Hello,

We grow romaine and want to trim heads to hearts in the field. Please design a rotary trimming machine that carries hand-loaded heads past our camera and cutter, then lets them go unaided. We supply the camera and cutter. We need one machine this year, for trials.

One person loads 30 heads a minute, each up to 1 kg and 100 to 180 mm across. Our cutter needs the stem ends 280 mm above the table, give or take 5 mm. After levelling, each head must stay held, with its stem clear below, for at least 3.5 s, moving no faster than 0.2 m/s. We also want to film the stem ends from below while they are being levelled.

The machine gets 1.1 by 1.0 m of table. Two people lift it, so keep it under 35 kg. Our own stands bolt to its base with No. 10 screws at 25.4 mm pitch. It runs from its own 12 V battery, on 70 W, for an hour per charge.

Allow 28 N m at the turning part for work, and build that part to take 136 N m in a dead stop. People will lean on it: reckon with 100 N down on a held head. Leaves, dew and rinse water get everywhere. The loader needs a latching emergency stop at the right hand, and fingers must be kept out of the drive and other pinch points.

We hope to spend no more than $5,000 on parts and shop work. The maker is a general prototype shop with sheet-metal, machining, welding, paint and plastics departments, several kinds of 3D printer, and outside foundries, moulders and catalogue suppliers.

Regards,
Field trials manager

## Design

**What the heads ask for**

Thirty heads a minute gives the loader 2 s for each. The head must stand on its stem at a fixed height before anything grips it, or the cut height is lost. It is then held over open space, and finally dropped. So each holder has three states in a turn: open over a support, shut, and wide open.

The loads are 28 N m in work, 136 N m in a dead stop, and 100 N down on a cup 322 mm from the axis, which tilts the turning part with 32 N m.

**Six grippers at 5 rpm**

Four grippers would have to turn at 7.5 rpm. At 322 mm radius that is 0.25 m/s, over the limit. Six turn at 5 rpm and pass the cutter at 0.17 m/s. Eight on the same disc would put neighbouring arm pivots 4 mm apart, and the arms are 19 mm wide. A larger disc and four more arms would cost money and mass without giving the loader more time per head.

**A fixed cam opens the arms**

An air cylinder or solenoid on each gripper would need a rotary joint, and power that a 70 W battery machine can hardly spare. Instead, a wheel on each gripper rolls round a fixed steel cam. Nothing electrical rides on the carousel.

The cam's radius is 116.5 mm where the arms are shut and 134 mm where they eject, which turns each arm by about 20°. A lobe at 131 mm opens them to 18.6° over the start of the platform, for fat heads. The arms are shut by -22°, while the head still has 22° of platform under it. They stay shut until about 133°.

The wheel sits on the right arm. Two fingers on the left arm bear on sleeves on the wheel's bolt, and the lower finger is slotted, so both arms move together and centre the head.

**A grip that does not lift the head**

Two springs per gripper pull 13 N each when shut (0.37 N/mm × 34 mm). At 50.8 mm from the pivot, against 167 mm to the cup, that gives 8 N at each cup, rising to about 15 N fully open. Stronger springs would squeeze a wet head up off the platform.

The cups lean back 20° and can tip 30° on their hinges, so their faces follow the head. They are printed in PA12 nylon: twelve cups cannot carry the price of a mould.

**Levelling**

The platform is a quarter ring of 6 mm polycarbonate between radii 246 and 406 mm, with its top 281 mm above the table. It is clear, for the camera below. Six legs with threaded ends set its level.

**Turning the carousel**

Opening one gripper stores 1.3 J in its springs over a 39° ramp, or 2 N m on average. The specified 28 N m therefore leaves room for leaves and drag.

A geared motor directly on the axis would need a 330:1 gearbox that carries the full torque, and its shaft would take the tilt as well. An 80:1 planetary gearbox with a 16 to 66 tooth chain gives the same 330:1, and its output carries only 6.8 N m in work. The motor turns at 1,650 rpm and gives 0.11 N m (28 / 330 / 0.75). It hangs beside the tower, under the cam.

The controller's 11 A limit holds the carousel to about 36 N m. That is 540 N in the chain at 66.7 mm radius. An eccentric slides the drive in its slots to tension the chain.

**The axle and its two bearings**

The carousel turns on a fixed stainless axle. Its R8 and R10 ball bearings are 37.6 mm apart, so the 32 N m tilt puts 0.86 kN on each. With its share of the chain's pull, the upper one sees up to 1.3 kN, against a static rating of about 2.4 kN. Tilt and chain together bend the 15.9 mm axle with 51 N m at its collar, a nominal 130 MPa, where annealed 303 steel yields at about 240 MPa.

The axle is pressed 20 mm deep into an aluminium well under the cam. This lets the lower bearing sit below the cam's face and keeps the carousel low.

**Plates, tabs and a small budget**

For one machine, no piece can pay for tooling. Tower, cam, disc, ring and arms are laser-cut steel plates, most of them located by tabs and slots, then painted against the wet. The cam's track is milled after cutting because the wheels roll on it. Hub, well and axle are turned. The chain guard and the skirt under the cam are printed in nylon, as their walls follow the cam's track. Motor, gearbox, encoder, chain, bearings and fasteners come from catalogues.

**Supply, leads and the stop**

A 12.8 V, 8 Ah lithium iron phosphate battery, a 20 A fuse, the switch and the controller share a lidded tub on the base. The emergency stop stands on a post outside the platform, 485 mm from the axis, its top nearly level with the platform. It breaks the motor's red lead, which runs under the plates and up inside the post. An encoder on the motor holds the speed and shows a jam.

**Assembly and service**

The tower goes up on the base, then the cam with well and axle, then the drive, hub and chain, then stop, platform and tub. The grippers are stacked into the upturned carousel on the bench. It is lowered onto the hub in one piece and its arm springs are hooked in last. The screws that clamp the drive, and the eccentric, are reached from below with the carousel in place.

**Check against the brief**

- Rate: met by the carousel, 6 × 5 = 30 heads a minute; the loader's time to set each head down is still too short, as told below this list.
- Speed past the cutter: met, with 0.2 m/s allowed: 0.17 m/s at the stem, or 0.18 m/s for the fattest heads, which sit further out.
- Held with the stem clear: met in time, 133° at 30°/s, or 4.4 s, where 3.5 s is asked; whether 8 to 15 N at each cup holds a wet 1 kg head that long is to be tested.
- Stem height: the platform is at 281 mm; whether gripped heads stay within 5 mm is to be tested.
- Heads of 100 to 180 mm and 1 kg: missed for blunt heads near 180 mm, the rest to be tested. When ejecting, the cups' feet are about 146 mm apart at their middles, so a blunt 180 mm head may hang. Their curved ends stand closer still, so the cam must open the feet by more than the missing 34 mm there; how far, and the room beside the next arms and inside the lower ring, has to be worked out. The lobe opens less still: at 18.6° the feet are about 126 mm apart, or 150 mm with the cups tipped, and 38 mm above the platform at rest. A blunt 180 mm head can't be set down between them to stand on the platform, so the lobe must open the feet by more than 54 mm further; this has to be worked out too.
- Filming from below: met, through the clear platform, by a camera that fits in the 247 mm between it and the foot plate.
- Table space: about 950 by 840 mm with the cups' sweep and the stop. That leaves 150 by 160 mm for the fence named below, to be checked once it is drawn.
- Mass: estimated at 30 kg without the fence, panels and hood named below, to be weighed with them.
- Base: met on the camera's and cutter's side, by 5 mm holes at 25.4 mm pitch; the foot plate and the tub cover much of the other half, so the foot plate must get the same grid for the camera under the platform.
- 12 V supply: met. 70 W: 28 N m at 5 rpm is 15 W, or 20 W at the motor's shaft; the battery's draw is to be tested.
- An hour per charge: to be tested. The lithium iron phosphate battery holds 12.8 V × 8 Ah = 102 Wh, or 1.5 h at 70 W. A lead-acid battery of 96 Wh gives only some 60% at that rate: 58 Wh, or 0.8 h. The charger that this battery needs isn't among the parts yet and must be added.
- 28 N m: sized for it, to be tested on the finished drive.
- 136 N m: to be tested. It puts 950 N on each of six hub screws and 2 kN in the chain, far above the chain's working load though below its breaking load of about 3.5 kN. A stronger chain or a torque limiter has to be worked out.
- 100 N on a held head: bearings and axle carry it; cups, arms, disc, cam and tower are to be tested.
- Emergency stop: met in place and kind, by a 40 mm latching button at the loader's right hand that breaks the motor's current. The drive has no brake, so how far the carousel runs on has to be measured.
- Dew and rinse water: missed in part. Plates are painted and the main bearings sealed, but nothing seals the motor or the encoder. They need a drained hood; the motor's heat in it is to be tested. Its shape has to be worked out: it must take in the encoder's plug, yet let drivers pass to the clamp screws and to the eccentric's screw, whose middle is 4 mm from the motor's side. The rocker switch and the emergency stop have no sealing class yet, and must be chosen with one.
- Leaves: the cam's track lies open to them until the panels named below cover the wheels; whether they then still clog it is to be tested.
- Fingers: missed in part. Guard, skirt and disc cover the chain and the cranks' inner side, but the wheels' nip on the cam and the arms stay open. A fixed fence must keep hands from the arms on every side but the loader's, yet let the dropped heads out, and panels on the carousel, clear of the swinging cranks and springs, must cover the wheels. The heads' way out through the fence and the panels' room beside the cranks have to be worked out. The tower is 310 mm high, so that even tipped cups pass a finger's 25 mm above the platform; at 295 mm they would pass only 10 mm above it. Whether they hold as well that much higher on the head is to be tested.
- Cost: not costed; parts and shop work must be priced against the $5,000 before release. Laser-cut plates, printed cups and a catalogue drive serve it.

The lobe's full opening lasts only 0.8 s. A head set down late is gripped without being levelled, and misses its stem height. Lobe and platform must both start 30° sooner, which adds 1 s; the falling heads' way past them, and footing for the longer platform beside the tub, have to be worked out.

**Bare nips and a cam to recut**

The model that follows doesn't have the fence, the panels, the hood, the wider ejecting cam, the wider and earlier lobe, the earlier platform, the foot plate's grid, the charger, the stronger chain or torque limiter, or the sealed switch and emergency stop yet. All of them hold up its release.

design.py (build123d, millimetres) builds the pieces and their assembly, and ends with product, the parts list, where each made piece names the folder of its shop programs. Its other words: bodies: what moves as one, the first standing still; joins: how the copies of a body hold; joints: a tree, each at 0 in the pose drawn; stops: copies that meet at the end of a range; couples: gears, screws, belts and cables; followers: pushed along until they touch; springs: their two ends; cables: drawn only; order: each copy with the way it comes from, and how far; show: about six seconds of the product at work; in_place: wound, tied or threaded where it sits; carries: the load of its use; yearly: how many are made in a year; spec: the ratings, loads, sizes and flows of such a product; drives: what moves each axis; tools: tool points with their payload; unit: two parts of one bought reducer or screw. Part 1 of 3:

FILE: design.py
"""Rotary lettuce trimming machine: six sprung grippers on a chain-driven carousel, opened by a fixed cam."""

import math
from collections import namedtuple

from build123d import *


# Unified threads and their fasteners
Thread = namedtuple("Thread", "name d pitch drill clear")
NO4 = Thread("4-40 UNC", 2.84, 0.635, 2.25, 3.2)
NO8 = Thread("8-32 UNC", 4.17, 0.794, 3.45, 4.5)
NO10 = Thread("10-32 UNF", 4.83, 0.794, 4.05, 5.2)
QUARTER = Thread("1/4-20 UNC", 6.35, 1.27, 5.1, 6.8)
BUTTON_HEADS = {NO4: (5.4, 1.5, 1.6), NO8: (7.9, 2.2, 2.4), NO10: (9.2, 2.6, 3.2), QUARTER: (11.1, 3.4, 4)}  # across, high, key
SOCKET_HEADS = {NO8: (6.9, 4.2, 3.6), NO10: (7.9, 4.8, 4), QUARTER: (9.5, 6.35, 4.8)}
FLAT_HEAD_D, FLAT_HEAD_ANGLE = 10.4, 82
NUT_FLATS, NUT_H, LOCK_NUT_H, LINK_NUT_H = {NO10: 9.5, QUARTER: 11.1}, 3.2, 4.5, 5.2
WASHER_D, SMALL_WASHER_D, WASHER_T = 19, 12.7, 1.6
THIN_WASHER_D, THIN_WASHER_T = 11.1, 0.8
SHOULDER_D, SHOULDER_HEAD, SHOULDER_THREAD_L = 6.35, (9.5, 4.8, 3.2), 9.5
HUB_SCREW_L, SPROCKET_SCREW_L, TIE_SCREW_L, WELL_SCREW_L, CLAMP_SCREW_L = 12.7, 12.7, 88.9, 12.7, 12.7
MOTOR_SCREW_L, MOUNT_SCREW_L, PLATE_SCREW_L, TOWER_SCREW_L = 22.2, 15.9, 15.9, 19.1
HOLDER_SCREW_L, FUSE_SCREW_L, CONTROLLER_SCREW_L, FOOT_PLATE_SCREW_L = 15.9, 9.5, 4.8, 12.7
GUARD_SCREW_L = 22.2
SPRING_SCREW_L, ARM_SCREW_L, PLATFORM_SCREW_L = 38.1, 28.6, 31.8

# Plates
PLATE_T, DISC_T = 3, 4
SLOT_PLAY = 0.2  # round every tab
LEAD_IN = 0.5  # chamfer of turned ends and seats

# Base and tower
BASE_W, BASE_CORNER, BASE_TOP = 457.2, 25.4, 25
GRID, GRID_HOLES, GRID_HOLE_D = 25.4, 17, 5
FOOT_XY = 8 * GRID
FOOT_D, FOOT_H, FOOT_STUD_L = 19, 11.6, 25.4
TOWER_W, TOWER_H = 90, 310  # tipped cups pass a finger's 25 above the platform
TOWER_TAB_W, TOWER_TAB_PITCH = 16, 46
STANDOFF_D, STANDOFF_XY = 12.7, 58
ROD_TAP_DEPTH, ROD_DRILL_DEPTH = 18, 23

# Cam
CAM_T = 6
CAM_GRIP_R, CAM_LOAD_R, CAM_WIDE_R, CAM_EJECT_R = 116.5, 121, 131, 134
CAM_RADII = {"gripping": CAM_GRIP_R, "loading": CAM_LOAD_R, "wide": CAM_WIDE_R, "ejecting": CAM_EJECT_R}
# Over the platform's first third a lobe on the loading dwell opens the arms to 18.6, so that a fat head stands on the platform before it is gripped; a blunt one of 180 needs it wider
CAM_DWELLS = (("gripping", -28, 128), ("ejecting", 167, 200), ("loading", 230, 248), ("wide", -92, -67), ("loading", -53, -45))  # anticlockwise
CAM_FOOT_RATIO = 3  # of a ramp's two radii, hollow foot to nose
DRIVE_TRAVEL, DRIVE_SLOT_W, HEAD_SLOT_W = 4, 21, 10.5  # the slots for the drive's shaft and screw heads
CAM_Z = BASE_TOP + TOWER_H
CAM_TOP = CAM_Z + CAM_T

# Axle and hub: an R8 ball bearing locates the hub, and an R10 floats 38 lower, in a well under the cam
Bearing = namedtuple("Bearing", "bore d w inner_d outer_bore z")
UPPER_BEARING, LOWER_BEARING = Bearing(12.7, 28.575, 7.94, 17.2, 24, 353), Bearing(15.875, 34.925, 8.73, 21.5, 29.5, 315)
AXLE_PLAY, AXLE_PRESS, AXLE_SHORT, AXLE_COLLAR = 0.01, 0.03, 0.2, (19, 1.5)
AXLE_SPACER_D, AXLE_SPACER_BORE = 16, 12.8
WELL_D, WELL_BORE, WELL_FLOOR_Z, WELL_FLOOR_T = 56, 45, 313, 20
WELL_FLANGE, WELL_SPIGOT, WELL_BOLT_R, WELL_DRAIN = (76, 7), (50, 3), 33, (16, 0)
HUB_D, HUB_SPIGOT_D, HUB_SLEEVE_D, HUB_PILOT_D, HUB_PILOT_H = 88, 64, 42, 22, 3.5
HUB_MIDDLE_BORE, HUB_SEAT_LEAD, HUB_NECK_BORE, HUB_TAP_DEPTH, HUB_DRILL_DEPTH = 30.5, 2, 17.5, 11, 13.5
HUB_PRESS, HUB_RELIEF = 0.015, 0.6  # the middle of N7, for outer rings that turn
HUB_BOLT_R, HUB_SLOT_R, HUB_SLOT = 23.8, 21.5, (11, 4)
PILOT_PLAY, WASHER_GAP = 0.05, 0.3
SPROCKET_BOLT_R, SPIGOT_PROUD = 38, 0.5  # the large sprocket is screwed under the hub's flange, on its spigot

# Indexer
GRIPPERS, FIRST_GRIPPER = 6, -107.4
DISC_D, DISC_TOP, RING_BORE = 355.6, 368, 296
PIVOT_R, PIVOT_SPREAD = 165.1, 21.8
PIVOT_BOLT_L, PIVOT_THREAD_HOLE = 54, 4.9  # the shoulder stands on the ring, so that the nut cannot pinch the arm
RIB_OUT, RIB_TAB_W, RIB_TOP_TABS = 172, 6, (141, 166)
RIB_IN, RIB_FOOT_TAB = 162, 167  # a finger's 25 from the cam, the chain guard and the gearbox
RIB_TOE_IN, RIB_TOE_H, RIB_BLEND_R = 137, 3, 4  # the toe lies flat under the disc, higher than the chain guard
SPACER_D, SPACER_L, LOWER_SPACER_L, SPACER_BORE = 15.9, 12.7, 14.3, 6.5  # they leave each arm 1 of end play
SPACER_RECESS = (12.9, 0.8)  # the spacer inside an arm is captive on the bushes' flanges

# Arms: u runs out from the pivot, v towards the other arm
ARM_L, ARM_W, ARM_GAP, ARM_END_R, ARM_BLEND_R = 204, 19, 16, 3, 25
SPRING_U, CUP_U, BRACKET_PITCH = 50.8, 167, 52
CRANK_TIP = (7, 50.8)
WHEEL_PIN, FINGER_PIN = (-23, 47.5), (-9, 44)
WINDOW, WINDOW_R = ((11, 10), (31, 10), (11, 30)), 2
LINK_STANDOFFS = ((25.4, 0, 0), (25.4, 29.4, 135), (87, 0, 90))  # u, v, angle
LINK_STANDOFF_W, LINK_TAB_W = 10, 5
SPARE_HOLES, SPARE_HOLE_D = ((42, 12), (111, 0), (3, 25)), 4
BRACKET_L, BRACKET_R, BRACKET_TAB_W, PIN_V = 55, 5, 9, 20.3
FINGER_R = 11
FINGER_CORNER_R = 2
FINGER_L, FINGER_ANGLE, FINGER_TRAVEL, FINGER_WALL, FINGER_PLAY = 38, 28, 14, 3.5, 0.25
BUSH_SEAT, BUSH_D, BUSH_BORE, BUSH_FLANGE_D, BUSH_FLANGE_T = 9.525, 9.56, 6.39, 12.7, 1.6
WHEEL_D, WHEEL_W, WHEEL_CORE_D = 31.75, 6.4, 12  # the wheel runs 1 above the cam's underside, to pass the gearbox
POST_D, SPRING_POST_L = 8, 9.5  # the arm's screws clamp through posts, on which the springs hook
LINK_BOLT_L, LINK_BOLT_HOLE, SLEEVE_D, SLEEVE_L, SHOULDER_SEAT = 38.1, 6.5, 9.5, 4.8, 6.38
CLEVIS_D, CLEVIS_L, CLEVIS_HEAD, CLEVIS_SEAT = 4.76, 60.3, (7.9, 1.6), 5
SPLIT_PIN_D, SPLIT_PIN_HOLE = 1.4, 1.6

# Cups: a flared shell between two arcs, (height, offset, radius, half angle), about the hinge pin
CUP_FOOT, CUP_RIM = (-27, 19.5, 65, 43), (57, -27, 95, 56)
CUP_WALL, CUP_CORNER_R, CUP_EDGE_R, CUP_LEAN = 14.7, 6, 4, 20
CUP_SWING, CUP_LUG_R, CUP_PLAY, HEEL_W, HEEL_L, HEEL_T = 30, 6.5, 0.5, 24, 13.5, 6
CUP_BORE, CUP_RELIEF_D, CUP_CLEAR = 5, 20, 1
CUP_SPRING_X, CUP_EYE = 11, (-39.5, 26)
EYE_BAR_D, EYE_GAP, EYE_EAR_T, EYE_EAR_R, EYE_ROOT, EYE_ANGLE = 4, 8, 3, 4, 10, 30

# Springs
Coil = namedtuple("Coil", "d wire coils free")
ARM_SPRING = Coil(12, 1.3, 62, 101)  # 8 to 15 N at each cup: more would squeeze a wet head up off the platform
CUP_SPRING = Coil(6.5, 0.4, 33, 25)  # soft, so that a head tips the cups up until their rims clasp it
LOWER_SPRING_DROP = 7.5

# Drive: ANSI 25 chain, planetary gearbox with a 1/2 in hexagon, motor with a CIM face
CHAIN_PITCH, CHAIN_LINKS, CHAIN_Z, CHAIN_CENTRES = 6.35, 80, 349, 112.25
ROLLER_D, CHAIN_PLATE_H, CHAIN_PLATE_T, CHAIN_INSIDE, CHAIN_PIN_D, CHAIN_W = 3.3, 6, 0.8, 3.2, 2.3, 7.9
LARGE_TEETH, SMALL_TEETH, SPROCKET_T, SMALL_HUB = 66, 16, 2.8, (22, 4.6)
GEAR_RATIO = 80
HEX_FLATS, SHAFT_L, SHAFT_COLLAR = 12.7, 33.5, (17, 4)
SPROCKET_SPACER_D, SPROCKET_SPACER_BORE, COLLAR, SET_SCREW_L = 20, 15, (25, 7), 6.35
GEARBOX_W, GEARBOX_L, GEARBOX_H, GEARBOX_FLANGE_T, GEARBOX_CORNER = 44, 64, 86, 10, 6
GEARBOX_BORE, GEARBOX_SPIGOT, GEARBOX_BOSS, TIE_PITCH, MOUNT_PITCH = 34, (38, 2), (22, 3), 32, 50.8
PINION_D, PINION_L = 10, 14
ADAPTER_H, ADAPTER_RECESS = 12.7, 2.3  # thin, so that the pinion meshes over 12 of the planets' 12.5
COUNTERBORE_DEPTH, MOTOR_COUNTERBORE_D = 5.5, 8.5
ENCODER_D, ENCODER_H = 63, 8
ENCODER_SOCKET_ANGLE, ENCODER_PLUG = 60, (12, 11, 4)
MOTOR_D, MOTOR_L, FRONT_CAP_T, REAR_CAP_T = 64.4, 110, 7, 5
MOTOR_SHAFT_D, MOTOR_SHAFT_L, MOTOR_FLAT, MOTOR_PILOT, MOTOR_BOLT_PITCH = 8, 35, 0.6, (19, 2.5), 50.8
MOTOR_LEADS = ((-18, -2), (-14, -2))
CAN_BORE, CAP_SPIGOT, MAGNET_BORE, MAGNET_GAP, MAGNET_TOP, MAGNET_L = 58.4, 3, 43, 14, -20, 62
BRUSH_HOLDER, BRUSH_R = (15, 10, 14), 18
ARMATURE = ((-10.2, 12, 6), (-15, 36, 72), (-23, 42, 56), (-87, 20, 14.8))  # top, diameter and length of collar, winding, stack and commutator
CODE_DISC, CODE_HUB, CODE_Z = (32, 0.6), (12, 3), 4.7
STAGE_TOPS, CARRIER_T, STAGE_L, RING_GEAR_TOP = (-28.2, -46.7, -65.2), 6, 18.5, -28
ECCENTRIC_D, ECCENTRIC_THROW, ECCENTRIC_T, ECCENTRIC_HEX = 28.6, 2, 6, (12.7, 4)
DRIVE_PLATE_T, DRIVE_PLATE_R, CLAMP_X, CLAMP_Y = 6, 5, (12, 32), 42
DRIVE_PLATE_HALF = ((-18, 28), (4, 50), (42, 50), (42, 22), (GEARBOX_W / 2, 22))  # inside the cam's track, and forked round the eccentric

GUARD_RADII = {state: radius - 0.5 for state, radius in CAM_RADII.items()}  # the wheels pass it as the carousel is lowered
GUARD_SWELL_X, GUARD_SWELL_R, GUARD_BLEND_R = -100.5, 36, 30  # a swell of 3 leaves the chain room to be tensioned
SKIRT_RADII = {"gripping": 112.5, "loading": 118.5, "wide": 132, "ejecting": 136.5}  # the lower finger reaches further in when the arms are shut
GUARD_H, GUARD_GAP, SKIRT_GAP, SKIRT_PLAY = 17, 4, 2, 1  # the gaps pass the wheels and drain the cam
GUARD_WALL, GUARD_LIP, GUARD_LEG_D, GUARD_LEG_R, GUARD_WEB = 2.4, 8, 12, 104, 6
GUARD_ANGLES, SKIRT_ANGLES = range(30, 360, 60), range(-142, 143, 71)  # of their legs

# Levelling platform
PLATFORM_R, PLATFORM_IN_R, PLATFORM_CORNER, PLATFORM_T, PLATFORM_TOP = 406, 246, 22, 6, 281
FOOT_PLATE_R, FOOT_PLATE_NOTCH = 408, 93
FOOT_PLATE_SCREWS = ((114.3, -120.6), (114.3, -196.8), (19, -196.8), (196.8, -114.3))
FOOT_PLATE_HOLES, FOOT_PLATE_HOLE_D = ((154, -348), (348, -154)), 7
LEG_D, LEG_L, LEG_RADII, LEG_EDGE = 8, 235, (278, 387), 24

# Electronics box
TUB_AT = (-79, -147)
TUB_FOOT, TUB_MOUTH, TUB_H, TUB_WALL = (156, 140, 16), (161, 149, 20), 109, 1.2
TUB_BAND, TUB_BAND_Z, TUB_BAND_H, TUB_HANDLE = (168, 160, 25), 88, 11, (176, 60, 14)
LID_H, LID_PANEL, LID_PANEL_DEPTH, LID_NOTCH = 12, 114, 5, (10, 56)
LID_CATCH = 0.5
BATTERY, BATTERY_AT, BATTERY_TABS = (151, 65, 94), (0, -29.5), ((-58, 12), (-58, -12))
TAB_W, TAB_T, TAB_L, TAB_RISE = 6.3, 0.8, 7.5, 3  # push-on tabs
RECEPTACLE, SWITCH_TABS = (14, 8.4, 3.6), (-3.5, 3.5)
CONTROLLER_W, CONTROLLER_H, CONTROLLER_AT, TERMINAL_PITCH = 70, 19, (25, 42), 9.5
CONTROLLER_HOLE_PITCH = 62
DSUB_SHELL, DSUB_HOOD = (6, 25, 8), (26, 36, 13)  # DA-15 plug
HOLDER_W, HOLDER_T, HOLDER_FOOT, HOLDER_LIP, HOLDER_PLAY = 70, 8, (27, 4), (15, 4), 0.3  # the battery's holder
HOLDER_SCREWS = ((-4 * GRID, -5 * GRID), (-2 * GRID, -5 * GRID))  # through the tub's floor and the base's grid
FUSE_HOLDER, FUSE_TAB, FUSE_Z, FUSE_PILOT = (30, 20, 12), (10, 2.5), 81, 2.3  # on the back of the battery's holder
SWITCH_RIM, SWITCH_CUT, SWITCH_DEPTH, SWITCH_TILT, SWITCH_AT = (21, 15, 2), (19.2, 13), 12.5, 10, (17, 55)
GROMMET_HOLE, GROMMET_BORE, GROMMET_FLANGE, GROMMET_AT = 14, 8, (17, 2), (-48, 53)
TIE_BORE, TIE_W, TIE_T, TIE_HEAD = 6.4, 2.5, 1.1, (4.6, 4)
POWER_WIRE_D, SIGNAL_WIRE_D = 2.8, 3
PLUG_GRIP = 0.04

# Emergency stop, on a post outside the platform at the loader's right hand. It is open to the sky, 50 clear of the cups, and its leads run inside the post
STOP_R, STOP_ANGLE, STOP_LEAD_AT, LEAD_HOLE_D = 485, -11, (-GRID, -5 * GRID), 20
STOP_POST_D, STOP_POST_WALL, STOP_POST_L = 30, 2, 150  # the button's top is level with the platform
STOP_ARM_W, STOP_ARM_ENDS, STOP_ARM_SCREW_X, STOP_FOOT_X = 60, (-152, 48), (-140, -92), 35  # from the post, outward
STOP_W, STOP_H, STOP_BASE_H, STOP_WALL, STOP_CORNER_R, STOP_FIXING = 68, 53, 27, 2.5, 5, (20, 27)
STOP_COLLAR, STOP_BARREL, STOP_BLOCK, STOP_TERMINAL_PITCH = (29.5, 11), (22, 10), (30, 12, 20), 10
STOP_HEAD, STOP_STEM_D, STOP_RISE, STOP_TRAVEL = (40, 19), 18, 39, 5

# Sizes that follow from these
STATION = 360 / GRIPPERS
DISC_Z = DISC_TOP - DISC_T
RING_TOP = DISC_TOP - PIVOT_BOLT_L
RIB_H = DISC_Z - RING_TOP
LOWER_Z = RING_TOP + LOWER_SPACER_L
UPPER_Z = LOWER_Z + PLATE_T + ARM_GAP
ARM_MID, ARM_TOP = UPPER_Z - ARM_GAP / 2, UPPER_Z + PLATE_T
POST_FOOT_Z = LOWER_Z - SPRING_POST_L
PIVOT_X, PIVOT_Y = PIVOT_R * math.cos(math.radians(PIVOT_SPREAD)), PIVOT_R * math.sin(math.radians(PIVOT_SPREAD))
HUB_Z, WELL_Z = LOWER_BEARING.z, WELL_FLOOR_Z - WELL_FLOOR_T
SPROCKET_Z = CHAIN_Z - SPROCKET_T / 2
HUB_H, HUB_SPIGOT_Z, HUB_FLANGE_Z = DISC_Z - HUB_Z, SPROCKET_Z - SPIGOT_PROUD - HUB_Z, SPROCKET_Z + SPROCKET_T - HUB_Z
TOP_SPACER_Z = UPPER_BEARING.z + UPPER_BEARING.w
TOP_SPACER_L = DISC_TOP + WASHER_GAP - TOP_SPACER_Z
AXLE_Z = WELL_Z + AXLE_SHORT
AXLE_L, AXLE_PRESS_L, AXLE_STEP_Z = DISC_TOP - AXLE_SHORT - AXLE_Z, WELL_FLOOR_Z - AXLE_Z, UPPER_BEARING.z - AXLE_Z
ARM_SPACER_L = SPACER_L + 2 * SPACER_RECESS[1]
GEARBOX_TOP = CAM_Z - DRIVE_PLATE_T
SPROCKET_SPACER_L = SPROCKET_Z - GEARBOX_TOP - SHAFT_COLLAR[1]
ADAPTER_Z = GEARBOX_TOP - GEARBOX_H - ADAPTER_H
MOTOR_Z = ADAPTER_Z - ENCODER_H
ECCENTRIC_AT = (GEARBOX_W / 2 + ECCENTRIC_D / 2 - CHAIN_CENTRES, ECCENTRIC_THROW)
TOWER_PLATE_W = TOWER_W - PLATE_T - SLOT_PLAY
SPLIT_PIN_AT = BRACKET_PITCH + PLATE_T + 1.5
LEG_Z = BASE_TOP + PLATE_T
STOP_ARM_TOP = LEG_Z + DISC_T
STOP_Z = STOP_ARM_TOP + STOP_POST_L + DISC_T

RIGHT, LEFT = -1, 1
UP, DOWN = (Align.CENTER, Align.CENTER, Align.MIN), (Align.CENTER, Align.CENTER, Align.MAX)
CUT = Mode.SUBTRACT
FLIP = Rot(180, 0, 0)


def polar(radius, angle):
    return radius * math.cos(math.radians(angle)), radius * math.sin(math.radians(angle))


def corners(x, y):
    return [(x, y), (-x, y), (-x, -y), (x, -y)]


TOWER_SIDES = [Rot(0, 0, a) * Pos((TOWER_W - TOWER_PLATE_W) / 2, (PLATE_T - TOWER_W) / 2) for a in (0, 90, 180, 270)]
TOWER_SLOTS = [side * Pos(x * TOWER_TAB_PITCH / 2, 0) for side in TOWER_SIDES for x in (-1, 1)]
STANDOFFS = corners(STANDOFF_XY, STANDOFF_XY)
MOUNT_HOLES = [(0, y * MOUNT_PITCH / 2) for y in (-1, 1)]
TIE_HOLES = corners(TIE_PITCH / 2, TIE_PITCH / 2)
CONTROLLER_HOLES = corners(CONTROLLER_HOLE_PITCH / 2, CONTROLLER_HOLE_PITCH / 2)
MOTOR_HOLES = [(0, y * MOTOR_BOLT_PITCH / 2) for y in (-1, 1)]
PIVOTS = [polar(PIVOT_R, k * STATION + side * PIVOT_SPREAD) for k in range(GRIPPERS) for side in (RIGHT, LEFT)]
RIBS = [Rot(0, 0, (k + 0.5) * STATION) for k in range(GRIPPERS)]
HUB_HOLES = [polar(HUB_BOLT_R, (k + 0.5) * STATION) for k in range(GRIPPERS)]
SPROCKET_HOLES = [polar(SPROCKET_BOLT_R, k * STATION) for k in range(GRIPPERS)]
GUARD_LEGS, SKIRT_LEGS = [[polar(GUARD_LEG_R, a) for a in angles] for angles in (GUARD_ANGLES, SKIRT_ANGLES)]
WELL_HOLES = corners(*polar(WELL_BOLT_R, 45))
DRIVE_PLATE_CORNERS = [*[(x, -y) for x, y in DRIVE_PLATE_HALF], *reversed(DRIVE_PLATE_HALF)]
CLAMPS = [(x, y) for x in CLAMP_X for y in (-CLAMP_Y, CLAMP_Y)]
CLAMP_HOLES = [(x - CHAIN_CENTRES, y) for x, y in CLAMPS]
STOP_SCREWS = corners(*STOP_FIXING)[::2]
STOP_ARM_SCREWS, STOP_FOOT = [polar(STOP_R + x, STOP_ANGLE) for x in STOP_ARM_SCREW_X], polar(STOP_R + STOP_FOOT_X, STOP_ANGLE)
LEGS = [polar(r, a) for r in LEG_RADII for edge in [math.degrees(math.asin(LEG_EDGE / r))] for a in (edge - 90, -45, -edge)]
CORNER_LEG = LEGS[1]  # its foot carries the fourth corner of the base too


# The gripper's linkage, in the frame of its station: x points outward


def on_arm(side, opening, u, v):
    """Where the point u, v of an arm lies when that arm is opened by so many degrees."""
    cos, sin = polar(1, opening)
    return PIVOT_X + u * cos + v * sin, side * (PIVOT_Y + u * sin - v * cos)


def opening_where(gap):
    """The opening at which the rising function gap passes zero."""
    low, high = -5, 30
    for _ in range(50):
        middle = (low + high) / 2
        low, high = (middle, high) if gap(middle) < 0 else (low, middle)
    return low


def openings(cam_radius):
    """The right arm rolls on the cam, and the wheel's pin takes the left arm along by its fingers."""
    right = opening_where(lambda a: math.hypot(*on_arm(RIGHT, a, *WHEEL_PIN)) - WHEEL_D / 2 - cam_radius)
    pin = Vector(on_arm(RIGHT, right, *WHEEL_PIN))
    left = opening_where(lambda a: (Vector(on_arm(LEFT, a, *CRANK_TIP)) - pin).dot(Vector(polar(1, a + FINGER_ANGLE))) - FINGER_L)
    return {RIGHT: right, LEFT: left}


STATES = {"loading": openings(CAM_LOAD_R), "gripping": openings(CAM_GRIP_R), "ejecting": openings(CAM_EJECT_R)}
POSE = ["loading", "loading", "gripping", "gripping", "gripping", "ejecting"]


def spring_screws(state):
    return [on_arm(side, STATES[state][side], SPRING_U, 0) for side in (RIGHT, LEFT)]


def arm_spring_length(state):
    return math.dist(*spring_screws(state)) + POST_D + ARM_SPRING.wire


CUP_SPRING_L = math.dist((-2 * PIN_V, 0), CUP_EYE) + (CLEVIS_D + EYE_BAR_D) / 2 + CUP_SPRING.wire


# Stationary frame


def make_base_plate():
    middle = GRID_HOLES // 2
    grid = [((i - middle) * GRID, (j - middle) * GRID) for j in range(GRID_HOLES) for i in range(GRID_HOLES)]
    with BuildPart() as plate:
        with BuildSketch():
            RectangleRounded(BASE_W, BASE_W, BASE_CORNER)
            with Locations(*[p for p in grid if max(map(abs, p)) > STANDOFF_XY]):
                Circle(GRID_HOLE_D / 2, mode=CUT)
            with Locations(*TOWER_SLOTS):
                Rectangle(TOWER_TAB_W + SLOT_PLAY, PLATE_T + SLOT_PLAY, mode=CUT)
            with Locations(*STANDOFFS):
                Circle(QUARTER.clear / 2, mode=CUT)
            with Locations(*FOOT_PLATE_SCREWS, CORNER_LEG):
                Circle(NO10.clear / 2, mode=CUT)
            with Locations(STOP_LEAD_AT):
                Circle(LEAD_HOLE_D / 2, mode=CUT)
        extrude(amount=PLATE_T)
    return plate.part


def make_tower_plate():
    with BuildPart() as plate:
        with BuildSketch():
            Rectangle(TOWER_PLATE_W, TOWER_H, align=UP[1:])
            with Locations((-TOWER_TAB_PITCH / 2, -PLATE_T), (TOWER_TAB_PITCH / 2, -PLATE_T)):  # tabs for base and cam
                Rectangle(TOWER_TAB_W, PLATE_T + TOWER_H + CAM_T, align=UP[1:])
        extrude(amount=PLATE_T / 2, both=True)
    return plate.part


def tapped_rod(d, length, thread):
    with BuildPart() as rod:
        Cylinder(d / 2, length, align=UP)
        chamfer(rod.edges().filter_by(GeomType.CIRCLE), LEAD_IN)
        for end in (FLIP, Pos(0, 0, length)):
            with Locations(end):
                Hole(thread.d / 2, ROD_TAP_DEPTH)
                Hole(thread.drill / 2, ROD_DRILL_DEPTH)
    return rod.part


def make_tower_standoff():
    return tapped_rod(STANDOFF_D, TOWER_H, QUARTER)


def ramp_joint(*ends):
    """Where a ramp's hollow foot meets its nose. ends: radius and angle of the two dwells that it joins."""
    (low, low_angle), (high, high_angle) = sorted(ends)
    k, cos = CAM_FOOT_RATIO, polar(1, high_angle - low_angle)[0]
    a, b, c = 2 * k * (1 - cos), high - k * low + cos * (k * high - low), math.dist(*[polar(*end) for end in ends]) ** 2
    nose = (math.sqrt(b * b + a * c) - b) / a
    return (Vector(polar(low + k * nose, low_angle)) + Vector(polar(high - nose, high_angle)) * k) / (k + 1)


def track(radii):
    """The cam's dwells at these radii, and the ramps between them."""
    with BuildSketch(mode=Mode.PRIVATE) as outline:
        with BuildLine():
            for (state, start, end), (next_state, next_start, _) in zip(CAM_DWELLS, CAM_DWELLS[1:] + CAM_DWELLS[:1]):
                joint = ramp_joint((radii[state], end), (radii[next_state], next_start))
                CenterArc((0, 0), radii[state], start, end - start)
                TangentArc(polar(radii[state], end), joint, tangent=polar(1, end + 90))
                TangentArc(polar(radii[next_state], next_start), joint, tangent=polar(1, next_start - 90))
        make_face()
    return outline.sketch


def make_cam():
    with BuildPart() as cam:
        with BuildSketch():
            add(track(CAM_RADII))
            with Locations(*TOWER_SLOTS):
                SlotCenterToCenter(TOWER_TAB_W, PLATE_T + SLOT_PLAY, mode=CUT)
            with Locations(*STANDOFFS):
                Circle(QUARTER.clear / 2, mode=CUT)
            with Locations((-CHAIN_CENTRES, 0)):  # the drive slides in these
                SlotCenterToCenter(DRIVE_TRAVEL, DRIVE_SLOT_W, mode=CUT)
                with Locations(*MOUNT_HOLES):
                    SlotCenterToCenter(DRIVE_TRAVEL, HEAD_SLOT_W, mode=CUT)
        extrude(amount=CAM_T)
        Hole(WELL_SPIGOT[0] / 2)
        with Locations(ECCENTRIC_AT, *CLAMP_HOLES, *WELL_HOLES):
            Hole(NO10.d / 2)
        with Locations(*GUARD_LEGS, *SKIRT_LEGS):
            Hole(NO8.d / 2)
    return cam.part


def make_axle_well():
    """It hangs under the cam inside the tower. The axle is pressed into its floor"""
    seat, spigot, flange = LOWER_BEARING.bore / 2, (WELL_SPIGOT[0] - PILOT_PLAY) / 2, WELL_FLANGE[0] / 2
    face = CAM_Z - WELL_Z
    back, top = face - WELL_FLANGE[1], face + WELL_SPIGOT[1]
    with BuildPart() as well:
        with BuildSketch(Plane.XZ) as section:
            with BuildLine():
                Polyline((seat, 0), (WELL_D / 2, 0), (WELL_D / 2, back), (flange, back), (flange, face), (spigot, face), (spigot, top),
                         (WELL_BORE / 2, top), (WELL_BORE / 2, WELL_FLOOR_T), (seat, WELL_FLOOR_T), close=True)
            make_face()
            edges = ((WELL_D / 2, 0), (flange, back), (flange, face), (spigot, top), (WELL_BORE / 2, top), (seat, WELL_FLOOR_T))
            chamfer([section.vertices().sort_by_distance(at)[0] for at in edges], LEAD_IN)
        revolve(axis=Axis.Z)
        with Locations(*WELL_HOLES, WELL_DRAIN):
            Hole(NO10.clear / 2)
    return well.part


def make_axle():
    with BuildPart() as axle:
        Cylinder((UPPER_BEARING.bore - AXLE_PLAY) / 2, AXLE_L, align=UP)
        Cylinder((LOWER_BEARING.bore - AXLE_PLAY) / 2, AXLE_STEP_Z, align=UP)
        Cylinder((LOWER_BEARING.bore + AXLE_PRESS) / 2, AXLE_PRESS_L, align=UP)  # pressed into the well, down to the collar
        with Locations((0, 0, AXLE_PRESS_L)):
            Cylinder(AXLE_COLLAR[0] / 2, AXLE_COLLAR[1], align=UP)
        rims = axle.edges().filter_by(GeomType.CIRCLE).group_by(Axis.Z)
        chamfer([*rims[0], rims[-2].sort_by(SortBy.RADIUS)[-1], *rims[-1]], LEAD_IN)
        with Locations(FLIP, Pos(0, 0, AXLE_L)):  # for a bolt at each end
            Hole(QUARTER.d / 2, ROD_TAP_DEPTH)
            Hole(QUARTER.drill / 2, ROD_DRILL_DEPTH)
    return axle.part


def sleeve(d, bore, length):
    with BuildPart() as ring:
        with BuildSketch():
            Circle(d / 2)
            Circle(bore / 2, mode=CUT)
        extrude(amount=length)
    return ring.part


def make_top_spacer():
    return sleeve(AXLE_SPACER_D, AXLE_SPACER_BORE, TOP_SPACER_L)


# Indexer


def make_hub():
    pilot, top = (HUB_PILOT_D - PILOT_PLAY) / 2, HUB_H + HUB_PILOT_H
    lower, upper = (LOWER_BEARING.d - HUB_PRESS) / 2, (UPPER_BEARING.d - HUB_PRESS) / 2
    mouth, shoulder = UPPER_BEARING.z - HUB_Z, TOP_SPACER_Z - HUB_Z
    with BuildPart() as hub:
        with BuildSketch(Plane.XZ) as section:
            with BuildLine():
                Polyline((lower, 0), (HUB_SLEEVE_D / 2, 0), (HUB_SLEEVE_D / 2, HUB_SPIGOT_Z), (HUB_SPIGOT_D / 2, HUB_SPIGOT_Z), (HUB_SPIGOT_D / 2, HUB_FLANGE_Z),
                         (HUB_D / 2, HUB_FLANGE_Z), (HUB_D / 2, HUB_H), (pilot, HUB_H), (pilot, top), (HUB_NECK_BORE / 2, top), (HUB_NECK_BORE / 2, shoulder + HUB_RELIEF),
                         (UPPER_BEARING.outer_bore / 2, shoulder + HUB_RELIEF), (UPPER_BEARING.outer_bore / 2, shoulder), (upper, shoulder), (upper, mouth),
                         (HUB_MIDDLE_BORE / 2, mouth - HUB_SEAT_LEAD), (HUB_MIDDLE_BORE / 2, LOWER_BEARING.w), (lower, LOWER_BEARING.w), close=True)
            make_face()
            edges = ((lower, 0), (HUB_SLEEVE_D / 2, 0), (HUB_SPIGOT_D / 2, HUB_SPIGOT_Z), (HUB_D / 2, HUB_FLANGE_Z), (HUB_D / 2, HUB_H), (pilot, top))
            chamfer([section.vertices().sort_by_distance(at)[0] for at in edges], LEAD_IN)
        revolve(axis=Axis.Z)
        with Locations((0, 0, HUB_H)):
            with Locations(*HUB_HOLES):
                Hole(NO8.d / 2, HUB_TAP_DEPTH)
                Hole(NO8.drill / 2, HUB_DRILL_DEPTH)
            with Locations(*SPROCKET_HOLES):
                Hole(NO10.d / 2)
    return hub.part


def rib_slots(*radii):
    return [rib * Pos(r, 0) for rib in RIBS for r in radii]


def make_top_disc():
    with BuildPart() as disc:
        with BuildSketch():
            Circle(DISC_D / 2)
            with Locations(*rib_slots(*RIB_TOP_TABS)):
                Rectangle(RIB_TAB_W + SLOT_PLAY, PLATE_T + SLOT_PLAY, mode=CUT)
            with PolarLocations(HUB_SLOT_R, GRIPPERS):
                SlotOverall(*HUB_SLOT, rotation=90, mode=CUT)
        extrude(amount=DISC_T)
        Hole(HUB_PILOT_D / 2)
        with Locations(*HUB_HOLES):
            Hole(NO8.clear / 2)
        with Locations(*PIVOTS):
            Hole(SHOULDER_SEAT / 2)
    return disc.part


def make_lower_ring():
    with BuildPart() as ring:
        with BuildSketch():
            Circle(DISC_D / 2)
            Circle(RING_BORE / 2, mode=CUT)
            with Locations(*rib_slots(RIB_FOOT_TAB)):
                Rectangle(RIB_TAB_W + SLOT_PLAY, PLATE_T + SLOT_PLAY, mode=CUT)
        extrude(amount=DISC_T)
        with Locations(*PIVOTS):
            Hole(PIVOT_THREAD_HOLE / 2)
    return ring.part


def make_indexer_standoff():
    with BuildPart() as rib:
        with BuildSketch() as outline:
            toe = RIB_H - RIB_TOE_H
            Polygon((RIB_IN, 0), (RIB_OUT, 0), (RIB_OUT, RIB_H), (RIB_TOE_IN, RIB_H), (RIB_TOE_IN + RIB_TOE_H, toe), (RIB_IN, toe), align=None)
            fillet(outline.vertices().sort_by_distance((RIB_IN, toe))[0], RIB_BLEND_R)
            with Locations(*[(r, RIB_H + DISC_T / 2) for r in RIB_TOP_TABS], (RIB_FOOT_TAB, -DISC_T / 2)):
                Rectangle(RIB_TAB_W, DISC_T)
        extrude(amount=PLATE_T / 2, both=True)
    return rib.part


# Grippers


LINK_BOLTS = {RIGHT: [WHEEL_PIN], LEFT: [CRANK_TIP, FINGER_PIN]}


def link_plate(side):
    """A bell crank: the pivot at the origin, the arm along x, and the crank towards the other arm."""
    with BuildSketch() as outline:
        Polygon((0, 0), (sum(CRANK_TIP), 0), CRANK_TIP, LINK_BOLTS[side][-1], align=None)
        offset(amount=ARM_W / 2)
        Rectangle(ARM_L, ARM_W, align=(Align.MIN, Align.CENTER))
        fillet(outline.vertices().group_by(Axis.X)[-1], ARM_END_R)
        fillet(outline.vertices().sort_by_distance((sum(CRANK_TIP), ARM_W / 2))[0], ARM_BLEND_R)
        with BuildSketch(mode=CUT) as window:
            Polygon(*WINDOW, align=None)
            fillet(window.vertices(), WINDOW_R)
        with Locations(*[Location((u, v), angle) for u, v, angle in LINK_STANDOFFS]):
            Rectangle(LINK_TAB_W + SLOT_PLAY, PLATE_T + SLOT_PLAY, mode=CUT)
        with Locations((CUP_U - BRACKET_PITCH / 2, 0), (CUP_U + BRACKET_PITCH / 2, 0)):
            Rectangle(PLATE_T + SLOT_PLAY, BRACKET_TAB_W + SLOT_PLAY, mode=CUT)
        with Locations((SPRING_U, 0), (CUP_U, 0)):
            Circle(NO10.clear / 2, mode=CUT)
        with Locations(*SPARE_HOLES, *([CRANK_TIP] if side == RIGHT else [])):
            Circle(SPARE_HOLE_D / 2, mode=CUT)
        with Locations(*LINK_BOLTS[side]):
            Circle(LINK_BOLT_HOLE / 2, mode=CUT)
        Circle(BUSH_SEAT / 2, mode=CUT)
    with BuildPart() as plate:
        extrude(outline.sketch, PLATE_T, dir=(0, 0, 1))
        if side == LEFT:
            mirror(about=Plane.XZ, mode=Mode.REPLACE)
    return plate.part


def make_right_link_plate():
    return link_plate(RIGHT)


def make_left_link_plate():
    return link_plate(LEFT)


def make_link_standoff():
    with BuildPart() as standoff:
        with BuildSketch():
            Rectangle(LINK_STANDOFF_W, ARM_GAP)
            Rectangle(LINK_TAB_W, ARM_GAP + 2 * PLATE_T)
        extrude(amount=PLATE_T / 2, both=True)
    return standoff.part


def make_arm_spacer():
    with BuildPart() as spacer:
        Cylinder(SPACER_D / 2, ARM_SPACER_L, align=UP)
        with Locations(FLIP, Pos(0, 0, ARM_SPACER_L)):
            CounterBoreHole(SPACER_BORE / 2, SPACER_RECESS[0] / 2, SPACER_RECESS[1])
        chamfer(spacer.edges().filter_by(GeomType.CIRCLE).group_by(SortBy.RADIUS)[0], LEAD_IN)
    return spacer.part


def make_cup_bracket():
    with BuildPart() as bracket:
        with BuildSketch():
            RectangleRounded(BRACKET_L, ARM_GAP, BRACKET_R)
            Rectangle(BRACKET_TAB_W, ARM_GAP + 2 * PLATE_T)
            with Locations((-PIN_V, 0), (PIN_V, 0)):
                Circle(CLEVIS_SEAT / 2, mode=CUT)
        extrude(amount=PLATE_T / 2, both=True)
    return bracket.part


FINGER_FLANK, FINGER_SLOT_W = SLEEVE_D / 2 - FINGER_L, SLEEVE_D + FINGER_PLAY
FINGER_BOLTS = [Vector(), Vector(FINGER_PIN[0] - CRANK_TIP[0], CRANK_TIP[1] - FINGER_PIN[1]).rotate(Axis.Z, -FINGER_ANGLE)]


def finger(slotted):
    """It is bolted to the left arm's crank at the origin, and reaches along -x to the wheel's pin."""
    with BuildPart() as plate:
        with BuildSketch() as outline:
            Rectangle(-FINGER_FLANK, 2 * FINGER_R, align=(Align.MAX, Align.CENTER))
            SlotCenterPoint(FINGER_BOLTS[1] / 2, FINGER_BOLTS[1], 2 * FINGER_R)
            if slotted:
                with Locations((FINGER_FLANK - FINGER_SLOT_W / 2, 0)):
                    SlotCenterToCenter(FINGER_TRAVEL, FINGER_SLOT_W + 2 * FINGER_WALL, rotation=90)
                    SlotCenterToCenter(FINGER_TRAVEL, FINGER_SLOT_W, rotation=90, mode=CUT)
            else:
                fillet(outline.vertices().group_by(Axis.X)[0], FINGER_CORNER_R)
            with Locations(*FINGER_BOLTS):
                Circle(LINK_BOLT_HOLE / 2, mode=CUT)
        extrude(amount=PLATE_T)
    return plate.part


def make_upper_finger():
    return finger(slotted=False)  # short, to pass the chain


def make_lower_finger():
    return finger(slotted=True)  # the slot keeps the arms centred on the head


def cup_section(z, y, radius, half_angle):
    with BuildSketch(Plane.XY.offset(z)) as section:
        with Locations((0, y + radius)):
            Circle(radius + CUP_WALL / 2)
            Circle(radius - CUP_WALL / 2, mode=CUT)
            Polygon((0, 0), *[polar(3 * radius, a - 90) for a in (-half_angle, 0, half_angle)], align=None, mode=Mode.INTERSECT)
        fillet(section.vertices(), CUP_CORNER_R)
    return section.sketch


def make_cup():
    """The hinge pin lies along x, and the rim is level. On the arm the cup leans back by CUP_LEAN."""
    at_rest, tipped = Plane.YZ.rotated((-CUP_LEAN, 0, 0)), Plane.YZ.rotated((CUP_SWING - CUP_LEAN, 0, 0))
    lug_half, plate_edge, plate_top = (BRACKET_PITCH - PLATE_T) / 2 - CUP_PLAY, ARM_W / 2 - PIN_V, ARM_GAP / 2 + PLATE_T
    with BuildPart() as cup:
        loft([cup_section(*CUP_FOOT), cup_section(*CUP_RIM)], ruled=True)
        fillet(cup.faces().filter_by(Plane.XY).edges(), CUP_EDGE_R)
        with BuildSketch(at_rest.offset(lug_half), at_rest.offset(-lug_half - BRACKET_PITCH)):  # room for the brackets and the pin's ends
            SlotCenterPoint((-PIN_V / 2, 0), (0, 0), CUP_RELIEF_D)
        extrude(amount=BRACKET_PITCH, mode=CUT)
        with BuildSketch(at_rest):  # the seat that lies on the arm
            with Locations((plate_edge + CUP_CLEAR, plate_top)):
                Rectangle(ARM_W, plate_top, align=(Align.MAX, Align.MAX))
        extrude(amount=BRACKET_PITCH, both=True, mode=CUT)
        with Locations(Rot(-CUP_LEAN, 0, 0) * Pos(0, -PIN_V, plate_top)):  # room for the arm screw's head
            Cylinder(BUTTON_HEADS[NO10][0] / 2 + CUP_CLEAR, 2 * BUTTON_HEADS[NO10][1] + CUP_CLEAR, mode=CUT)
        with BuildSketch(at_rest):
            Circle(CUP_LUG_R)
        extrude(amount=lug_half, both=True)
        with BuildSketch(tipped):  # the heel that meets the upper link plate from below
            with Locations((0, ARM_GAP / 2)):
                Rectangle(HEEL_L, HEEL_T, align=(Align.MAX, Align.MAX))
        extrude(amount=HEEL_W / 2, both=True)
        with BuildSketch(at_rest):  # the heel's root
            Rectangle(-plate_edge - CUP_CLEAR, plate_top, align=(Align.MAX, Align.MIN))
        extrude(amount=HEEL_W / 2, both=True)
        for x in (-CUP_SPRING_X, CUP_SPRING_X):  # each spring hooks over a bar between two ears
            with BuildSketch(at_rest.offset(x + EYE_GAP / 2), at_rest.offset(x - EYE_GAP / 2 - EYE_EAR_T)):
                SlotCenterPoint(Vector(CUP_EYE) + Vector(polar(EYE_ROOT / 2, EYE_ANGLE)), CUP_EYE, 2 * EYE_EAR_R)
            extrude(amount=EYE_EAR_T)
            with BuildSketch(at_rest.offset(x)):
                with Locations(CUP_EYE):
                    Circle(EYE_BAR_D / 2)
            extrude(amount=EYE_GAP / 2, both=True)
        with BuildSketch(at_rest):
            Circle(CUP_BORE / 2)
        extrude(amount=BRACKET_PITCH, both=True, mode=CUT)
    return cup.part


def spring(coil, length):
    return sleeve(coil.d, coil.d - 2 * coil.wire, length)


def make_loading_arm_spring():
    return spring(ARM_SPRING, arm_spring_length("loading"))


def make_gripping_arm_spring():
    return spring(ARM_SPRING, arm_spring_length("gripping"))


def make_ejecting_arm_spring():
    return spring(ARM_SPRING, arm_spring_length("ejecting"))


def make_cup_spring():
    return spring(CUP_SPRING, CUP_SPRING_L)


# Levelling platform


def make_platform():
    with BuildPart() as platform:
        with BuildSketch() as outline:
            Circle(PLATFORM_R)
            Circle(PLATFORM_IN_R, mode=CUT)
            Rectangle(2 * PLATFORM_R, 2 * PLATFORM_R, align=(Align.MIN, Align.MAX), mode=Mode.INTERSECT)
            fillet(outline.vertices(), PLATFORM_CORNER)
        extrude(amount=-PLATFORM_T)
        with Locations(*LEGS):
            CounterSinkHole(NO10.clear / 2, FLAT_HEAD_D / 2, counter_sink_angle=FLAT_HEAD_ANGLE)
    return platform.part


def make_foot_plate():
    with BuildPart() as plate:
        with BuildSketch() as outline:
            Circle(FOOT_PLATE_R)
            Rectangle(2 * PLATFORM_R, 2 * PLATFORM_R, align=(Align.MIN, Align.MAX), mode=Mode.INTERSECT)
            Rectangle(2 * FOOT_PLATE_NOTCH, 2 * FOOT_PLATE_NOTCH, mode=CUT)  # clears the tower
            fillet(outline.vertices(), PLATFORM_CORNER)
            with Locations(*LEGS, *FOOT_PLATE_SCREWS, *STOP_ARM_SCREWS):
                Circle(NO10.clear / 2, mode=CUT)
            with Locations(*FOOT_PLATE_HOLES):
                Circle(FOOT_PLATE_HOLE_D / 2, mode=CUT)
        extrude(amount=PLATE_T)
    return plate.part


def make_platform_leg():
    return tapped_rod(LEG_D, LEG_L, NO10)


# Drive


def make_drive_plate():
    """It carries the gearbox, and is clamped under the cam by screws that a driver reaches from below, past the motor"""
    with BuildPart() as plate:
        with BuildSketch() as outline:
            Polygon(*DRIVE_PLATE_CORNERS, align=None)
            fillet(outline.vertices(), DRIVE_PLATE_R)
            Circle((GEARBOX_BOSS[0] + SLOT_PLAY) / 2, mode=CUT)
            with Locations(*MOUNT_HOLES):
                Circle(NO10.clear / 2, mode=CUT)
            with Locations(*CLAMPS):
                SlotCenterToCenter(DRIVE_TRAVEL, NO10.clear, mode=CUT)
        extrude(amount=DRIVE_PLATE_T)
    return plate.part


def make_gearbox_adapter():
    with BuildPart() as adapter:
        with BuildSketch():
            RectangleRounded(GEARBOX_W, GEARBOX_L, GEARBOX_CORNER)
        extrude(amount=ADAPTER_H)
        with Locations((0, 0, ADAPTER_H)):
            CounterBoreHole((MOTOR_PILOT[0] + PILOT_PLAY) / 2, (GEARBOX_SPIGOT[0] + PILOT_PLAY) / 2, ADAPTER_RECESS)
            with Locations(*MOTOR_HOLES):
                CounterBoreHole(NO10.clear / 2, MOTOR_COUNTERBORE_D / 2, COUNTERBORE_DEPTH)
            with Locations(*TIE_HOLES):
                Hole(NO8.d / 2)
    return adapter.part


def make_sprocket_spacer():
    return sleeve(SPROCKET_SPACER_D, SPROCKET_SPACER_BORE, SPROCKET_SPACER_L)


def make_motor_can():
    with BuildPart() as can:
        with BuildSketch(Plane.XY.offset(-FRONT_CAP_T)):
            Circle(MOTOR_D / 2)
            Circle(CAN_BORE / 2, mode=CUT)
        extrude(amount=FRONT_CAP_T + REAR_CAP_T - MOTOR_L)
        with BuildSketch(Plane.XY.offset(MAGNET_TOP)):  # two field magnets
            Circle(CAN_BORE / 2)
            Circle(MAGNET_BORE / 2, mode=CUT)
            Rectangle(MOTOR_D, MAGNET_GAP, mode=CUT)
        extrude(amount=-MAGNET_L)
    return can.part


def make_motor_front_cap():
    with BuildPart() as cap:
        Cylinder(MOTOR_D / 2, FRONT_CAP_T, align=DOWN)
        Cylinder(CAN_BORE / 2, FRONT_CAP_T + CAP_SPIGOT, align=DOWN)
        Cylinder(MOTOR_PILOT[0] / 2, MOTOR_PILOT[1], align=UP)
        Hole(MOTOR_SHAFT_D / 2 + 0.02)
        with Locations(*MOTOR_HOLES):
            Hole(NO10.d / 2)
    return cap.part


def make_motor_rear_cap():
    with BuildPart() as cap:
        with Locations((0, 0, -MOTOR_L)):
            Cylinder(MOTOR_D / 2, REAR_CAP_T, align=UP)
            chamfer(cap.edges().sort_by(Axis.Z)[0], 1.5)
            Cylinder(CAN_BORE / 2, REAR_CAP_T + CAP_SPIGOT, align=UP)
            with Locations((-BRUSH_R, 0, REAR_CAP_T), (BRUSH_R, 0, REAR_CAP_T)):
                Box(*BRUSH_HOLDER, align=UP)
        with Locations((0, 0, 2 - MOTOR_L)):
            Cylinder(MOTOR_SHAFT_D / 2 + 0.02, 10, align=UP, mode=CUT)
    return cap.part


def make_motor_rotor():
    with BuildPart() as rotor:
        with Locations((0, 0, MOTOR_SHAFT_L)):
            Cylinder(MOTOR_SHAFT_D / 2, MOTOR_SHAFT_L + MOTOR_L - 2.5, align=DOWN)
            chamfer(rotor.edges().sort_by(Axis.Z)[-1], 0.5)
        with Locations((MOTOR_SHAFT_D - MOTOR_FLAT, 0, MOTOR_SHAFT_L)):  # the flat that drives the pinion
            Box(MOTOR_SHAFT_D, MOTOR_SHAFT_D, PINION_L, align=DOWN, mode=CUT)
        for top, d, length in ARMATURE:
            with Locations((0, 0, top)):
                Cylinder(d / 2, length, align=DOWN)
    return rotor.part

def make_encoder_housing():
    with BuildPart() as housing:
        Cylinder(ENCODER_D / 2, ENCODER_H, align=UP)
        Cylinder(MOTOR_PILOT[0] / 2, ENCODER_H + 2, align=UP)
        with Locations(Rot(0, 0, ENCODER_SOCKET_ANGLE) * Pos(ENCODER_D / 2, 0, ENCODER_H / 2)):  # four-pin socket
            Box(12, ENCODER_PLUG[1] + 3, ENCODER_H - 1)
            with Locations((ENCODER_PLUG[0] / 2, 0)):
                Box(*ENCODER_PLUG[:2], ENCODER_PLUG[2] - PLUG_GRIP, mode=CUT)
        Cylinder(MOTOR_PILOT[0] / 2 + 0.05, 4, align=UP, mode=CUT)
        with Locations((0, 0, CODE_Z)):  # room for the code wheel
            Cylinder(CODE_DISC[0] / 2 + 1, CODE_HUB[1] + 0.5, mode=CUT)
        Hole(MOTOR_SHAFT_D / 2 + 0.5)
        with Locations(*MOTOR_HOLES):
            Hole(NO10.clear / 2)
    return housing.part


def make_encoder_wheel():
    with BuildPart() as wheel:
        with Locations((0, 0, CODE_Z)):
            for d, thickness in (CODE_DISC, CODE_HUB):
                Cylinder(d / 2, thickness)
        Hole((MOTOR_SHAFT_D - PLUG_GRIP) / 2)
    return wheel.part


def make_encoder_plug():
    with BuildPart() as plug:
        with Locations((ENCODER_PLUG[0] / 2, 0)):
            Box(*ENCODER_PLUG)
        with Locations((0, 0, ENCODER_PLUG[2] / 2)):  # keyway
            Box(ENCODER_PLUG[0], 2, 1, mode=CUT)
    return plug.part


def make_gearbox_housing():
    with BuildPart() as housing:
        with BuildSketch():
            RectangleRounded(GEARBOX_W, GEARBOX_L, GEARBOX_CORNER)
        extrude(amount=-GEARBOX_FLANGE_T)
        with BuildSketch():
            RectangleRounded(GEARBOX_W, GEARBOX_W, GEARBOX_CORNER)
        extrude(amount=-GEARBOX_H)
        Cylinder(GEARBOX_SPIGOT[0] / 2, GEARBOX_H + GEARBOX_SPIGOT[1], align=DOWN)
        Cylinder(GEARBOX_BOSS[0] / 2, GEARBOX_BOSS[1], align=UP)
        with Locations((0, 0, RING_GEAR_TOP)):  # ring gear, under the output bearings
            Cylinder(GEARBOX_BORE / 2, len(STAGE_TOPS) * STAGE_L + 0.5, align=DOWN, mode=CUT)
        Hole(SHAFT_COLLAR[0] / 2 + 0.02)
        with Locations(*TIE_HOLES):
            CounterBoreHole(NO8.clear / 2, SOCKET_HEADS[NO8][0] / 2 + 0.3, COUNTERBORE_DEPTH)
        with Locations(*MOUNT_HOLES):
            Hole(NO10.d / 2, GEARBOX_FLANGE_T)
    return housing.part


def make_gearbox_output():
    planet_d = (GEARBOX_BORE - PINION_D) / 2 - 0.6
    with BuildPart() as output:
        with BuildSketch():
            RegularPolygon(HEX_FLATS / 2, 6, major_radius=False)
        extrude(amount=SHAFT_L)
        with Locations((0, 0, SHAFT_COLLAR[1])):
            Cylinder(SHAFT_COLLAR[0] / 2, SHAFT_COLLAR[1] - STAGE_TOPS[0], align=DOWN)
        for top in STAGE_TOPS:  # three stages, each a carrier and four planets
            with Locations((0, 0, top)):
                Cylinder(GEARBOX_BORE / 2 - 1, CARRIER_T, align=DOWN)
                with PolarLocations((GEARBOX_BORE + PINION_D) / 4, 4):
                    Cylinder(planet_d / 2, STAGE_L, align=DOWN)
    return output.part


def make_gearbox_pinion():
    with BuildPart() as pinion:
        with BuildSketch():
            Circle(PINION_D / 2)
            with BuildSketch(mode=CUT):
                Circle((MOTOR_SHAFT_D - 0.02) / 2)
                with Locations((MOTOR_SHAFT_D - MOTOR_FLAT, 0)):
                    Rectangle(MOTOR_SHAFT_D, MOTOR_SHAFT_D, mode=CUT)
        extrude(amount=-PINION_L)
    return pinion.part


def make_tension_eccentric():
    with BuildPart() as eccentric:
        with Locations((0, -ECCENTRIC_THROW)):
            Cylinder(ECCENTRIC_D / 2, ECCENTRIC_T, align=DOWN)
        with BuildSketch(Plane.XY.offset(-ECCENTRIC_T)):
            RegularPolygon(ECCENTRIC_HEX[0] / 2, 6, major_radius=False)  # for a ring spanner
        extrude(amount=-ECCENTRIC_HEX[1])
        Hole(NO10.clear / 2)
    return eccentric.part


def fence(outline, angles, gap):
    """A wall with a stiffening lip, on legs that stand on the cam's face at z = 0."""
    legs = [Location(polar(GUARD_LEG_R, a), a) for a in angles]
    with BuildPart(mode=Mode.PRIVATE) as wall:
        for z, width in ((gap, GUARD_WALL), (GUARD_H - GUARD_WALL, GUARD_LIP)):
            with BuildSketch(Plane.XY.offset(z)):
                add(outline)
                with BuildSketch(mode=CUT):
                    add(outline)
                    offset(amount=-width)
                    with Locations(*legs):  # a web from each leg to the wall
                        Rectangle(GUARD_LEG_R, GUARD_WEB, align=(Align.MIN, Align.CENTER), mode=CUT)
            extrude(amount=GUARD_H - z, dir=(0, 0, 1))
        with Locations(*legs):
            Cylinder(GUARD_LEG_D / 2, GUARD_H, align=UP)
            Hole(NO8.clear / 2)
    return wall.part


def make_chain_guard():
    with BuildSketch() as outline:
        add(track(GUARD_RADII))
        with Locations((GUARD_SWELL_X, 0)):
            Circle(GUARD_SWELL_R)
        fillet(outline.vertices().sort_by(Axis.X)[:2], GUARD_BLEND_R)
    return fence(outline.sketch, GUARD_ANGLES, GUARD_GAP)


def make_cam_skirt():
    """It hangs under the cam, and its ends meet the gearbox's flange."""
    with BuildPart() as skirt:
        add(fence(track(SKIRT_RADII), SKIRT_ANGLES, SKIRT_GAP))
        mirror(about=Plane.XY, mode=Mode.REPLACE)
        with Locations((-CAM_EJECT_R, 0)):
            Box(GEARBOX_W, GEARBOX_L + 2 * SKIRT_PLAY, GUARD_H, align=DOWN, mode=CUT)
        with BuildSketch():  # the way for the drive plate
            with Locations((-CHAIN_CENTRES, 0)):
                Polygon(*DRIVE_PLATE_CORNERS, align=None)
            offset(amount=DRIVE_TRAVEL / 2 + SKIRT_PLAY)
        extrude(amount=-GUARD_H, mode=CUT)
    return skirt.part


def pitch_radius(teeth):
    return CHAIN_PITCH / 2 / math.sin(math.pi / teeth)


CHAIN_SLANT = math.degrees(math.asin((pitch_radius(LARGE_TEETH) - pitch_radius(SMALL_TEETH)) / CHAIN_CENTRES))
CHAIN_RUN = CHAIN_CENTRES * math.cos(math.radians(CHAIN_SLANT)) / CHAIN_PITCH  # in pitches
SMALL_WRAP = SMALL_TEETH * (0.5 - CHAIN_SLANT / 180)
CHAIN_PHASE = (FIRST_GRIPPER - 90 - CHAIN_SLANT) * LARGE_TEETH / 360 % 1  # the rollers lie in the large sprocket's gaps
SMALL_PHASE = 90 + CHAIN_SLANT + (CHAIN_PHASE - CHAIN_RUN) * 360 / SMALL_TEETH


def chain_pin(s):
    """The place s pitches along the chain, anticlockwise from where it leaves the large sprocket."""
    large, small, centre = pitch_radius(LARGE_TEETH), pitch_radius(SMALL_TEETH), Vector(-CHAIN_CENTRES, 0)
    if s < CHAIN_RUN:
        return Vector(polar(large, 90 + CHAIN_SLANT)) + Vector(polar(s * CHAIN_PITCH, 180 + CHAIN_SLANT))
    if s < CHAIN_RUN + SMALL_WRAP:
        return centre + Vector(polar(small, 90 + CHAIN_SLANT + (s - CHAIN_RUN) * 360 / SMALL_TEETH))
    if s < 2 * CHAIN_RUN + SMALL_WRAP:
        return centre + Vector(polar(small, 270 - CHAIN_SLANT)) + Vector(polar((s - CHAIN_RUN - SMALL_WRAP) * CHAIN_PITCH, -CHAIN_SLANT))
    return Vector(polar(large, 90 + CHAIN_SLANT + (s - CHAIN_LINKS) * 360 / LARGE_TEETH))


def make_chain():
    pins = [chain_pin(s + CHAIN_PHASE) for s in range(CHAIN_LINKS)]
    links = [Location((p + q) / 2, (0, 0, math.degrees(math.atan2(q.Y - p.Y, q.X - p.X)))) for p, q in zip(pins, pins[1:] + pins[:1])]
    with BuildPart() as chain:
        for plates, z in ((links[::2], CHAIN_INSIDE / 2), (links[1::2], CHAIN_INSIDE / 2 + CHAIN_PLATE_T + 0.1)):
            with BuildSketch(Plane.XY.offset(z), Plane.XY.offset(-z - CHAIN_PLATE_T)):
                with Locations(*plates):
                    SlotCenterToCenter(CHAIN_PITCH, CHAIN_PLATE_H)
            extrude(amount=CHAIN_PLATE_T)
        with Locations(*pins):
            Cylinder(ROLLER_D / 2, CHAIN_INSIDE)
            Cylinder(CHAIN_PIN_D / 2, CHAIN_W)
    return chain.part


def sprocket_outline(teeth):
    radius, seat = pitch_radius(teeth), ROLLER_D / 2 + 0.05
    with BuildSketch(mode=Mode.PRIVATE) as gap:
        with Locations((radius, 0)):
            Circle(seat)
        Polygon((radius - 0.7, -seat + 0.16), (radius + 3, -seat - 1.7), (radius + 3, seat + 1.7), (radius - 0.7, seat - 0.16), align=None)
    with BuildSketch() as outline:
        Circle(radius + 0.25 * CHAIN_PITCH)
        with PolarLocations(0, teeth):
            add(gap.sketch, mode=CUT)
    return outline.sketch


def make_large_sprocket():
    with BuildPart() as sprocket:
        extrude(sprocket_outline(LARGE_TEETH), SPROCKET_T / 2, both=True)
        Hole((HUB_SPIGOT_D + PILOT_PLAY) / 2)
        with Locations(*SPROCKET_HOLES):
            Hole(NO10.clear / 2)
    return sprocket.part


def make_small_sprocket():
    with BuildPart() as sprocket:
        extrude(sprocket_outline(SMALL_TEETH), SPROCKET_T / 2, both=True)
        Cylinder(SMALL_HUB[0] / 2, SPROCKET_T / 2 + SMALL_HUB[1], align=UP)
        with BuildSketch():
            RegularPolygon(HEX_FLATS / 2 + 0.02, 6, major_radius=False)
        extrude(amount=SHAFT_L, both=True, mode=CUT)
    return sprocket.part


SET_SCREW_SEAT = Pos(0, HEX_FLATS / 2, COLLAR[1] / 2) * Rot(-90, 0, 0)  # on a flat of the hexagon
